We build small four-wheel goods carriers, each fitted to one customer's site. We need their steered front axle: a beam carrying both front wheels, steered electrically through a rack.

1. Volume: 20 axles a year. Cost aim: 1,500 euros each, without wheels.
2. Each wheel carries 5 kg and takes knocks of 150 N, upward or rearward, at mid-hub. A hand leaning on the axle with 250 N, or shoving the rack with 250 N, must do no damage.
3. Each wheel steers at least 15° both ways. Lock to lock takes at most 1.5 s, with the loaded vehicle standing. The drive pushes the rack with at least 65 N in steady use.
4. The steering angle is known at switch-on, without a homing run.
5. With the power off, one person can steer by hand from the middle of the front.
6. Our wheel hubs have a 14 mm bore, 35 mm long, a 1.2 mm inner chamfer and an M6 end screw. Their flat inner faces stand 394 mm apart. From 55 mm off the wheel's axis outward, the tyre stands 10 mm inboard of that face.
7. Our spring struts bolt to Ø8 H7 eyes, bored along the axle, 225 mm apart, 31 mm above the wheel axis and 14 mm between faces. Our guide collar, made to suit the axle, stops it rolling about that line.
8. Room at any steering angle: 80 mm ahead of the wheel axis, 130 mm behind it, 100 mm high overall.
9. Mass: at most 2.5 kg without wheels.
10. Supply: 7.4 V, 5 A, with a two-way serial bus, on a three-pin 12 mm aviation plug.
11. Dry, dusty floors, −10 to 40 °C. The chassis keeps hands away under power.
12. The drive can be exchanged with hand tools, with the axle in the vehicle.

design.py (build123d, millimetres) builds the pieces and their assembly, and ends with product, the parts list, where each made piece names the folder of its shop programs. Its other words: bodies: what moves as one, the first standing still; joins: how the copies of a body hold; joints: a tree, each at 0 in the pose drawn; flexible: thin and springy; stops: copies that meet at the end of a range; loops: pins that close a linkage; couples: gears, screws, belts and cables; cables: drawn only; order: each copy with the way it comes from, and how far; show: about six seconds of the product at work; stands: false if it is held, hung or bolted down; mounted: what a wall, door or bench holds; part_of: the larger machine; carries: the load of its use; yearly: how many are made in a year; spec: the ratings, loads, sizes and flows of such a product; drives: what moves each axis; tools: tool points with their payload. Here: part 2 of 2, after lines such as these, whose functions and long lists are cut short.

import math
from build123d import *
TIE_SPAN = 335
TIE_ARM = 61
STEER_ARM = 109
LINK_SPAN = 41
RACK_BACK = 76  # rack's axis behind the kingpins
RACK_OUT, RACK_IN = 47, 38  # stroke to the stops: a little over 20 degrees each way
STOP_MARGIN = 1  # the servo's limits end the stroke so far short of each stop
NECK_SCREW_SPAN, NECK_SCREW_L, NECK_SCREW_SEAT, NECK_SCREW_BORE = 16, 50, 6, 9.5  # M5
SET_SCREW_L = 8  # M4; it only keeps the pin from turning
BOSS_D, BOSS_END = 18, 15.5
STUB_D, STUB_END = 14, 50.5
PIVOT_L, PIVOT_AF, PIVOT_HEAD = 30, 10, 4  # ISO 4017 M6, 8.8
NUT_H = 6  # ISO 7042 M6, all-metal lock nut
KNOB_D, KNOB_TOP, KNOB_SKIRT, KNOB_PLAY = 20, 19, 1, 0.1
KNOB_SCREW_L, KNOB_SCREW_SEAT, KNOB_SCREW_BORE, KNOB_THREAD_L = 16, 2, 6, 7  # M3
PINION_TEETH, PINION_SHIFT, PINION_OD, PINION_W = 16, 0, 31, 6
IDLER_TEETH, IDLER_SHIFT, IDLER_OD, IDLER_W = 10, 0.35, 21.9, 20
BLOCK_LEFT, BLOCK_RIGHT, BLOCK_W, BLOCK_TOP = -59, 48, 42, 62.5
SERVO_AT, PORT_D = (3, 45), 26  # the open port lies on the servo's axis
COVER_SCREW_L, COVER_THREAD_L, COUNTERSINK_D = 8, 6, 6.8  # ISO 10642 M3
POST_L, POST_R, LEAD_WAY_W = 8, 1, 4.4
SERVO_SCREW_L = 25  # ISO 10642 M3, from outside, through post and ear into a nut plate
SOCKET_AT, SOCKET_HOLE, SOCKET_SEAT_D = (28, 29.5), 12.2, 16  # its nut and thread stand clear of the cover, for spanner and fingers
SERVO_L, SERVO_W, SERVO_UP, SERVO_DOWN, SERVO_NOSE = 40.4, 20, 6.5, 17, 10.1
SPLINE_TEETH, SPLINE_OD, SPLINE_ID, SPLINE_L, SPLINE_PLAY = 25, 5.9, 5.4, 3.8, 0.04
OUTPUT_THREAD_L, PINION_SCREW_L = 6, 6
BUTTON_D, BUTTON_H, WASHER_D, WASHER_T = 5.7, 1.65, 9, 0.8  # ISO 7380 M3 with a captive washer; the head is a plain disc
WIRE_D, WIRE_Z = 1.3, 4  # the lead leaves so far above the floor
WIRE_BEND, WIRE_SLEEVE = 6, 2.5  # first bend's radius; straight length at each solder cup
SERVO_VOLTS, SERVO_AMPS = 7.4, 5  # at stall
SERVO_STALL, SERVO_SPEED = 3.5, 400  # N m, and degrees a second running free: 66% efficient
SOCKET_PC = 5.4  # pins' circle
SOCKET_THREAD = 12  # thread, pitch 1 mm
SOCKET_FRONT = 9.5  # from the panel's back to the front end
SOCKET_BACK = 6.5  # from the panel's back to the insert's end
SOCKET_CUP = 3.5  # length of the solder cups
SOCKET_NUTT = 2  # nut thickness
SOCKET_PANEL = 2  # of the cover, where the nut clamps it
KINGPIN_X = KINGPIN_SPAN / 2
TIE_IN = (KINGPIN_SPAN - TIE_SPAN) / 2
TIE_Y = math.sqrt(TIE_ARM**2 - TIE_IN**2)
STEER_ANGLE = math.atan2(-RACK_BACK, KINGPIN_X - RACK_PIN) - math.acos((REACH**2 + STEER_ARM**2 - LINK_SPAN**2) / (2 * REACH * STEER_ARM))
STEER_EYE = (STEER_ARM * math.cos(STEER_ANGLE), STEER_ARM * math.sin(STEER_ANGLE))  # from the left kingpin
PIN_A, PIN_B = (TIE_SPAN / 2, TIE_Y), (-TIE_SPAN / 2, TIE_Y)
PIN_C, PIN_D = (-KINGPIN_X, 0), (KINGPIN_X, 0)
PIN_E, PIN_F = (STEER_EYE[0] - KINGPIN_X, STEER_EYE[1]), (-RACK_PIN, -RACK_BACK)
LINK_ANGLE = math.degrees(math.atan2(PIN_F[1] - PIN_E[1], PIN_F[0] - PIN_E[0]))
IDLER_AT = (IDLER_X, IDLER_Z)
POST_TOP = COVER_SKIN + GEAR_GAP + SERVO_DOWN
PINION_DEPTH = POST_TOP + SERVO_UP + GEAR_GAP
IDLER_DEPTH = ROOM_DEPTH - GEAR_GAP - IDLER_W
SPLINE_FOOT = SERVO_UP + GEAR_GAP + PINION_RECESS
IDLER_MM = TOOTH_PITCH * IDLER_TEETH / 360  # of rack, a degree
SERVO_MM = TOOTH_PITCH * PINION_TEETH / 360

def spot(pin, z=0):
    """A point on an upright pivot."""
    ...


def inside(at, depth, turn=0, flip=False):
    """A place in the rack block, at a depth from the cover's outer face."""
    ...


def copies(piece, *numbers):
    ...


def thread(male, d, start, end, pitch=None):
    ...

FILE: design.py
def servo_wire(k, pin_angle, colour):
    """One wire of the servo's lead: out between the posts, then over in a loop to its solder cup."""
    x, y, depth = SERVO_AT[0] + SERVO_NOSE, SERVO_AT[1] + k * WIRE_D, POST_TOP - SERVO_DOWN + WIRE_Z
    out, cup_depth = x + POST_L + WIRE_D, SOCKET_PANEL + SOCKET_BACK + SOCKET_CUP
    riser, turn = Vector(out + WIRE_BEND, y), cup_depth + WIRE_SLEEVE
    cup = Vector(SOCKET_AT) + Vector(SOCKET_PC / 2, 0).rotate(Axis.Z, pin_angle)
    over, across = (riser + cup) / 2, (cup - riser).normalized()
    way = [
        ((x, y), depth, ALONG_X),
        ((out, y), depth, ALONG_X),
        ((riser.X, y), depth + WIRE_BEND, REARWARD),
        ((riser.X, y), turn, REARWARD),
        ((over.X, over.Y), turn + (cup - riser).length / 2, [across.X, 0, across.Y]),
        ((cup.X, cup.Y), turn, ALONG_Y),
        ((cup.X, cup.Y), cup_depth, ALONG_Y),
    ]
    return {"d": WIRE_D, "finish": f"{colour} plastic", "through": [["frame", list(inside(at, z).position), heading] for at, z, heading in way]}


STEEL_BLUE, PALE_GREY, VIOLET = "#9aa3b8 paint", "#c6c6c6 anodised", "#7878cc anodised"
SERVO = f"hobby servo low profile 65 g, serial bus, 360 deg absolute encoder, steel gears, overload cut-out, {SERVO_VOLTS} V, {SERVO_STALL} N m, {SERVO_AMPS} A"
SOCKET = "GX aviation connector, 12 mm panel socket, 3 pins, 125 V, 5 A"
HUB_BEARING = "ball bearing 6704-2RS, 20 x 27 x 4"
LINING = "mild steel strip with sintered bronze and PTFE lining"
ALONG_X, ALONG_Y, UPRIGHT, REARWARD = [1, 0, 0], [0, 1, 0], [0, 0, 1], [0, -1, 0]
LEFTWARD, BELOW = [-1, 0, 0], [0, 0, -1]
SERVO_RANGE = [(STOP_MARGIN - RACK_IN) / SERVO_MM, (RACK_OUT - STOP_MARGIN) / SERVO_MM]
SERVO_RATED = SERVO_STALL / 3  # for steady use
IDLER_RANGE = [-RACK_OUT / IDLER_MM, RACK_IN / IDLER_MM]
WHEEL_X = KINGPIN_X + (BOSS_END + STUB_END) / 2
WHEEL_KG, KNOCK, HAND = 5, 150, 250


def swing(pivot, arm, pin, link):
    """Direction of an arm whose end lies a link's length from a pin, in degrees."""
    reach = math.dist(pivot, pin)
    return math.degrees(math.atan2(pin[1] - pivot[1], pin[0] - pivot[0]) - math.acos((reach**2 + arm**2 - link**2) / (2 * reach * arm)))


def linkage_angles(stroke):
    """Of the rack pin, the left kingpin, the tie pin and the right kingpin, at a stroke of the rack."""
    f = Vector(PIN_F) + Vector(stroke, 0)
    left = swing(PIN_C, STEER_ARM, (f.X, f.Y), LINK_SPAN) - math.degrees(STEER_ANGLE)
    e, b = (Vector(PIN_C) + Vector(eye).rotate(Axis.Z, left) for eye in (STEER_EYE, (TIE_IN, TIE_Y)))
    right = (swing(PIN_D, TIE_ARM, (b.X, b.Y), TIE_SPAN) - math.degrees(math.atan2(TIE_Y, -TIE_IN)) + 180) % 360 - 180
    a = Vector(PIN_D) + Vector(-TIE_IN, TIE_Y).rotate(Axis.Z, right)
    link, tie = (math.degrees(math.atan2(v.Y, v.X)) for v in (f - e, a - b))
    return link - LINK_ANGLE, left, tie - left, right


# The rack's two stops end the travel of every pivot.
RACK_PIN_RANGE, LEFT_RANGE, TIE_PIN_RANGE, RIGHT_RANGE = map(sorted, zip(linkage_angles(-RACK_OUT), linkage_angles(RACK_IN)))

product = {
    "name": "Rack-driven steering axle",
    "yearly": 20,
    "part_of": "four-wheel carrier chassis",
    "stands": False,
    # The rack's teeth and the links run in the open and can pinch: the chassis must keep hands off them under power.
    # The chassis' spring struts bolt to the lugs. Its guide rods, on a collar round the bar, take the moment about that line.
    "mounted": ["Beam-1"],  # struts, rods and collar belong to the chassis and are left out
    "pieces": {
        # The beam's casting is heat treated to T6 before it is machined
        "Beam": {"folder": "beam", "material": "aluminium A356", "finish": STEEL_BLUE},
        "Left knuckle": {"folder": "left_knuckle", "material": "aluminium 7075-T6", "finish": STEEL_BLUE},
        "Right knuckle": {"folder": "right_knuckle", "material": "aluminium 7075-T6", "finish": STEEL_BLUE},
        "Kingpin": {"folder": "kingpin", "material": "stainless steel 420", "finish": "stainless steel"},
        "Tie rod": {"folder": "tie_rod", "material": "aluminium 6061-T6", "finish": STEEL_BLUE},
        "Knob": {"folder": "knob", "material": "acetal (POM)", "finish": "black plastic"},
        "Short link": {"folder": "short_link", "material": "aluminium 6061-T6", "finish": STEEL_BLUE},
        "Pivot sleeve": {"folder": "pivot_sleeve", "material": "alloy steel 42CrMo4", "finish": "nickel"},
        "Rack": {"folder": "rack", "material": "aluminium 7075-T6", "finish": VIOLET},
        "Rack block": {"folder": "rack_block", "material": "aluminium 6061-T6", "finish": PALE_GREY},
        "Liner": {"folder": "liner", "material": "acetal (POM)", "finish": "white plastic"},  # the bearing grade with 20% PTFE
        "Stop pin": {"folder": "stop_pin", "material": "stainless steel 303", "finish": "stainless steel"},
        "Servo cover": {"folder": "servo_cover", "material": "aluminium 6061-T6", "finish": PALE_GREY},
        "Nut plate": {"folder": "nut_plate", "material": "stainless steel 304", "finish": "stainless steel"},
        "Pinion": {"folder": "pinion", "material": "case-hardening steel 16MnCr5", "finish": "nickel"},
        "Idler": {"folder": "idler", "material": "case-hardening steel 16MnCr5", "finish": "nickel"},
        "Kingpin bush": {"bought": "flanged composite bush 12 x 14 x 9, flange 20", "material": LINING, "finish": "tin-plated steel", "grams": 4},
        "Link bush": {"bought": "wrapped composite bush 8 x 10 x 10", "material": LINING, "finish": "tin-plated steel", "grams": 2.1},
        "Kingpin circlip": {"bought": "bore circlip DIN 472 12 x 1, groove 12.5 x 1.1", "material": "spring steel", "finish": "blackened spring steel", "grams": 0.4, "flexible": True},
        "Hub bearing inner ring": {"bought": HUB_BEARING, "material": "steel", "finish": "steel", "grams": 2.2},
        "Hub bearing outer ring": {"bought": HUB_BEARING, "material": "steel", "finish": "steel", "grams": 3.5},
        "Bearing inner ring": {"bought": "BEARING 695"},
        "Bearing outer ring": {"bought": "BEARING 695"},
        "Servo case": {"bought": SERVO, "material": "aluminium", "finish": "black paint", "grams": 63.7},
        "Servo output": {"bought": SERVO, "material": "steel", "finish": "steel", "grams": 1.3,
                         "threads": [thread(False, 3, (0, 0, SPLINE_FOOT + SPLINE_L), (0, 0, SPLINE_FOOT + SPLINE_L - OUTPUT_THREAD_L + 0.5))]},
        "Socket shell": {"bought": SOCKET, "material": "zinc alloy, nickel plated", "finish": "nickel", "grams": 5.2,
                         "threads": [thread(True, SOCKET_THREAD, (0, 0, 0), (0, 0, SOCKET_FRONT), 1)]},
        "Socket insert": {"bought": SOCKET, "material": "phenolic", "finish": "black plastic", "grams": 0.6},
        "Socket pins": {"bought": SOCKET, "material": "brass, silver plated", "finish": "brass", "grams": 0.3},
        "Socket nut": {"bought": SOCKET, "material": "brass, nickel plated", "finish": "nickel", "grams": 1,
                       "threads": [thread(False, SOCKET_THREAD, (0, 0, SOCKET_PANEL), (0, 0, SOCKET_PANEL + SOCKET_NUTT), 1)]},
        "Pivot bolt": {"bought": f"ISO4017 M6x{PIVOT_L}", "finish": "zinc steel"},
        "Pivot nut": {"bought": "all-metal lock nut ISO 7042 M6, class 8", "material": "steel", "finish": "zinc steel", "grams": 2.7,
                      "threads": [thread(False, 6, (0, 0, 0), (0, 0, NUT_H))]},
        "Set screw": {"bought": f"ISO4026 M4x{SET_SCREW_L}"},
        "Knob screw": {"bought": f"ISO4762 M3x{KNOB_SCREW_L}"},
        "Neck screw": {"bought": f"ISO4762 M5x{NECK_SCREW_L}"},
        "Cover screw": {"bought": f"ISO10642 M3x{COVER_SCREW_L}"},
        "Servo screw": {"bought": f"ISO10642 M3x{SERVO_SCREW_L}"},
        "Pinion screw": {"bought": f"button head screw M3 x {PINION_SCREW_L} with captive washer", "material": "stainless steel", "finish": "stainless steel", "grams": 0.9,
                         "threads": [thread(True, 3, (0, 0, 0), (0, 0, WASHER_T - PINION_SCREW_L))]},
    },
    "bodies": {
        "frame": ["Beam-1", "Rack block-1"],
        "pinion": ["Servo output-1", "Pinion-1", "Hub bearing inner ring-1", "Pinion screw-1"],
        "idler": ["Idler-1", *copies("Bearing inner ring", 1, 2)],
        "rack": ["Rack-1", *copies("Pivot sleeve", 7, 8), "Pivot bolt-4", "Pivot nut-4"],
        "short link": ["Short link-1", "Link bush-4", *copies("Pivot sleeve", 5, 6), "Pivot bolt-3", "Pivot nut-3"],
        "left knuckle": ["Left knuckle-1", *copies("Kingpin bush", 1, 2), *copies("Link bush", 1, 3)],
        "tie rod": ["Tie rod-1", "Knob-1", "Knob screw-1", *copies("Pivot sleeve", 1, 2, 3, 4), *copies("Pivot bolt", 1, 2), *copies("Pivot nut", 1, 2)],
        "right knuckle": ["Right knuckle-1", *copies("Kingpin bush", 3, 4), "Link bush-2"],
    },
    # Lubricant: NLGI 2 synthetic grease with PTFE on the liner's bore, the stop slot, all teeth and the pivots' sleeves.
    # Greased, the rack slides at a friction of 0.1; at the outer lock it would wedge against the wheels only above 0.22.
    # The socket's nut and all screws in metal also get medium-strength thread locker
    "joins": [
        # Wrapped bushes are sold oversize and take their size from the H7 seat; they are drawn as fitted
        *[[bush, "Left knuckle-1", "press"] for bush in copies("Kingpin bush", 1, 2) + copies("Link bush", 1, 3)],
        *[[bush, "Right knuckle-1", "press"] for bush in copies("Kingpin bush", 3, 4) + copies("Link bush", 2)],
        ["Link bush-4", "Short link-1", "press"],
        *[[clip, "Beam-1", "snap"] for clip in copies("Kingpin circlip", 1, 2)],
        ["Liner-1", "Rack block-1", "press"],
        ["Socket insert-1", "Socket shell-1", "crimp"],  # the socket is sold with its insert fixed, in its maker's own way
        *[[ring_name, "Idler-1", "press"] for ring_name in copies("Bearing inner ring", 1, 2)],
        ["Hub bearing inner ring-1", "Pinion-1", "press"],
    ],
    "joints": [
        {"name": "servo", "type": "hinge", "on": "frame", "moves": "pinion", "at": list(inside(SERVO_AT, PINION_DEPTH).position), "axis": REARWARD, "range": SERVO_RANGE},
        {"name": "idler", "type": "hinge", "on": "frame", "moves": "idler", "at": list(inside(IDLER_AT, IDLER_DEPTH).position), "axis": REARWARD, "range": IDLER_RANGE},
        {"name": "rack", "type": "slide", "on": "frame", "moves": "rack", "at": spot((0, -RACK_BACK)), "axis": ALONG_X, "range": [-RACK_OUT, RACK_IN]},
        {"name": "rack pin", "type": "hinge", "on": "rack", "moves": "short link", "at": spot(PIN_F), "axis": UPRIGHT, "range": RACK_PIN_RANGE},
        {"name": "left kingpin", "type": "hinge", "on": "frame", "moves": "left knuckle", "at": spot(PIN_C), "axis": UPRIGHT, "range": LEFT_RANGE},
        {"name": "tie pin", "type": "hinge", "on": "left knuckle", "moves": "tie rod", "at": spot(PIN_B), "axis": UPRIGHT, "range": TIE_PIN_RANGE},
        {"name": "right kingpin", "type": "hinge", "on": "frame", "moves": "right knuckle", "at": spot(PIN_D), "axis": UPRIGHT, "range": RIGHT_RANGE},
    ],
    "loops": [
        {"between": ["short link", "left knuckle"], "at": spot(PIN_E), "axis": UPRIGHT},
        {"between": ["tie rod", "right knuckle"], "at": spot(PIN_A), "axis": UPRIGHT},
    ],
    "couples": [
        {"follows": "idler", "drive": "servo", "ratio": -PINION_TEETH / IDLER_TEETH, "between": ["Idler-1", "Pinion-1"]},
        {"follows": "rack", "drive": "idler", "ratio": IDLER_MM, "between": ["Rack-1", "Idler-1"]},
    ],
    "stops": [{"joint": "rack", "at": at, "between": ["Rack-1", "Stop pin-1"]} for at in (-RACK_OUT, RACK_IN)],
    # The rack runs free at 98 mm/s; its teeth get 83 N at the rated torque and 250 N at stall, beyond which the servo gives way.
    "drives": [{"joint": "servo", "by": ["Servo case-1", "Servo output-1"], "rated": SERVO_RATED, "peak": SERVO_STALL, "speed": SERVO_SPEED, "brake": False}],
    "tools": [{"on": f"{name} knuckle-1", "at": spot((x * WHEEL_X, 0)), "payload_kg": WHEEL_KG} for name, x in (("Left", -1), ("Right", 1))],
    "carries": [{"on": ["Left knuckle-1", "Right knuckle-1"], "newtons": 2 * WHEEL_KG * 9.81, "way": UPRIGHT}],
    # Supply: one 7.4 V rail on the socket's pins 1 and 2. The chassis must give 5 A, fuse it at 3 A (slow) and cut it with its stop switch.
    # Servo: 1.8 A at its rated torque, 5 A at stall. Its driver and encoder are inside its case; it switches itself off after 2 s
    # of stall or at 70 C, and the fuse opens on a longer stall. Pin 3 is its two-way bus: commands in; angle, load and temperature out.
    # Zero: the output has no stop of its own, so any tooth and any step of the spline will do. After assembly the rack is pushed
    # to both stops, and the servo stores their middle and its limits. It then knows the rack's place at every power-up.
    # Its three-wire lead ends on the socket's solder cups and crosses no joint.
    "cables": [servo_wire(-1, 90, "orange"), servo_wire(0, 210, "red"), servo_wire(1, 330, "brown")],
    "order": [
        {"put": ["Beam-1"]},
        {"group": "left knuckle", "steps": [
            {"put": ["Left knuckle-1"]},
            {"put": ["Kingpin bush-1", *copies("Link bush", 1, 3)], "from": UPRIGHT, "travel": 20},
            {"put": ["Kingpin bush-2"], "from": BELOW, "travel": 20}]},
        {"put": ["@left knuckle"], "from": LEFTWARD, "travel": 70},
        {"group": "right knuckle", "steps": [
            {"put": ["Right knuckle-1"]},
            {"put": ["Kingpin bush-3", "Link bush-2"], "from": UPRIGHT, "travel": 20},
            {"put": ["Kingpin bush-4"], "from": BELOW, "travel": 20}]},
        {"put": ["@right knuckle"], "from": ALONG_X, "travel": 50},
        {"put": copies("Kingpin", 1, 2), "from": BELOW, "travel": 60},
        {"put": copies("Kingpin circlip", 1, 2), "from": BELOW, "travel": 10},
        {"put": copies("Set screw", 1, 2), "from": ALONG_Y, "travel": 15},
        {"group": "steering gear", "steps": [
            {"put": ["Rack block-1"]},
            {"put": ["Liner-1"], "from": LEFTWARD, "travel": 110},
            {"put": ["Rack-1"], "from": LEFTWARD, "travel": 130},
            {"put": ["Stop pin-1"], "from": ALONG_Y, "travel": 25},
            # The whole drive is built and meshed on the cover, in the open; the hub's bearing keeps the idler from dropping off.
            {"group": "servo unit", "steps": [
                {"put": ["Servo cover-1"]},
                {"put": ["Socket shell-1", "Socket insert-1", "Socket pins-1"], "from": REARWARD, "travel": 30},
                {"put": ["Socket nut-1"], "from": ALONG_Y, "travel": 20},
                {"put": ["Servo case-1", "Servo output-1"], "from": REARWARD, "travel": 25},
                {"put": copies("Nut plate", 1, 2), "from": REARWARD, "travel": 15},
                # Left a turn loose until the cover is screwed down and the port has centred the servo
                {"put": copies("Servo screw", 1, 2, 3, 4), "from": ALONG_Y, "travel": 30},
                {"group": "idler", "steps": [
                    {"put": ["Idler-1"]},
                    {"put": ["Bearing inner ring-1", "Bearing outer ring-1"], "from": REARWARD, "travel": 10},
                    {"put": ["Bearing inner ring-2", "Bearing outer ring-2"], "from": ALONG_Y, "travel": 10}]},
                {"put": ["@idler"], "from": REARWARD, "travel": 30},
                {"group": "pinion", "steps": [
                    {"put": ["Pinion-1"]},
                    {"put": ["Hub bearing inner ring-1", "Hub bearing outer ring-1"], "from": REARWARD, "travel": 10}]},
                {"put": ["@pinion"], "from": REARWARD, "travel": 15},
                {"put": ["Pinion screw-1"], "from": REARWARD, "travel": 15}]},
            {"put": ["@servo unit"], "from": ALONG_Y, "travel": 55},
            {"put": copies("Cover screw", 1, 2, 3, 4), "from": ALONG_Y, "travel": 15}]},
        {"put": ["@steering gear"], "from": REARWARD, "travel": 60},
        {"put": copies("Neck screw", 1, 2), "from": ALONG_Y, "travel": 75},
        # Their grease holds the sleeves in the bushes until the forks go over them.
        {"put": copies("Pivot sleeve", 1, 3, 5), "from": UPRIGHT, "travel": 15},
        {"put": copies("Pivot sleeve", 2, 4, 6), "from": BELOW, "travel": 15},
        {"group": "tie rod", "steps": [
            {"put": ["Tie rod-1"]},
            {"put": ["Knob-1"], "from": UPRIGHT, "travel": 20},
            {"put": ["Knob screw-1"], "from": BELOW, "travel": 30}]},
        {"put": ["@tie rod"], "from": ALONG_Y, "travel": 30},
        {"put": copies("Pivot bolt", 1, 2), "from": BELOW, "travel": 35},
        {"put": copies("Pivot nut", 1, 2), "from": UPRIGHT, "travel": 15},
        {"group": "short link", "steps": [
            {"put": ["Short link-1"]},
            {"put": ["Link bush-4"], "from": UPRIGHT, "travel": 20},
            {"put": ["Pivot sleeve-7"], "from": UPRIGHT, "travel": 15},
            {"put": ["Pivot sleeve-8"], "from": BELOW, "travel": 15}]},
        {"put": ["@short link"], "from": REARWARD, "travel": 50},
        {"put": copies("Pivot bolt", 3, 4), "from": BELOW, "travel": 35},
        {"put": copies("Pivot nut", 3, 4), "from": UPRIGHT, "travel": 15},
    ],
    "show": [
        {"move": {"servo": 188}, "seconds": 1.5},
        {"move": {"servo": -151}, "seconds": 2.5},
        {"move": {"servo": 80}, "seconds": 1.3},
        {"move": {"servo": 0}, "seconds": 0.7},
    ],
    "spec": {
        "grams": 2160,
        "volts": SERVO_VOLTS,
        "watts": SERVO_VOLTS * SERVO_AMPS,  # at stall
        # The least push that such a rack needs, at the servo's rated torque
        "work": [{"drive": "servo", "by": "motor", "out": "rack", "travel": RACK_OUT + RACK_IN - 2 * STOP_MARGIN, "newtons": 65, "rated": 1000 * SERVO_RATED}],
        "loads": [
            *[{"on": f"{name} knuckle-1", "newtons": KNOCK, "way": way, "at": spot((x * WHEEL_X, 0))}
              for name, x in (("Left", -1), ("Right", 1)) for way in (UPRIGHT, REARWARD)],
            {"on": "Knob-1", "newtons": HAND, "way": BELOW, "at": spot((0, TIE_Y), KNOB_TOP)},
            {"on": "Rack block-1", "newtons": HAND, "way": BELOW, "at": spot((0, -RACK_BACK), BLOCK_TOP)},
            {"joint": "rack", "newtons": HAND},
        ],
    },
}
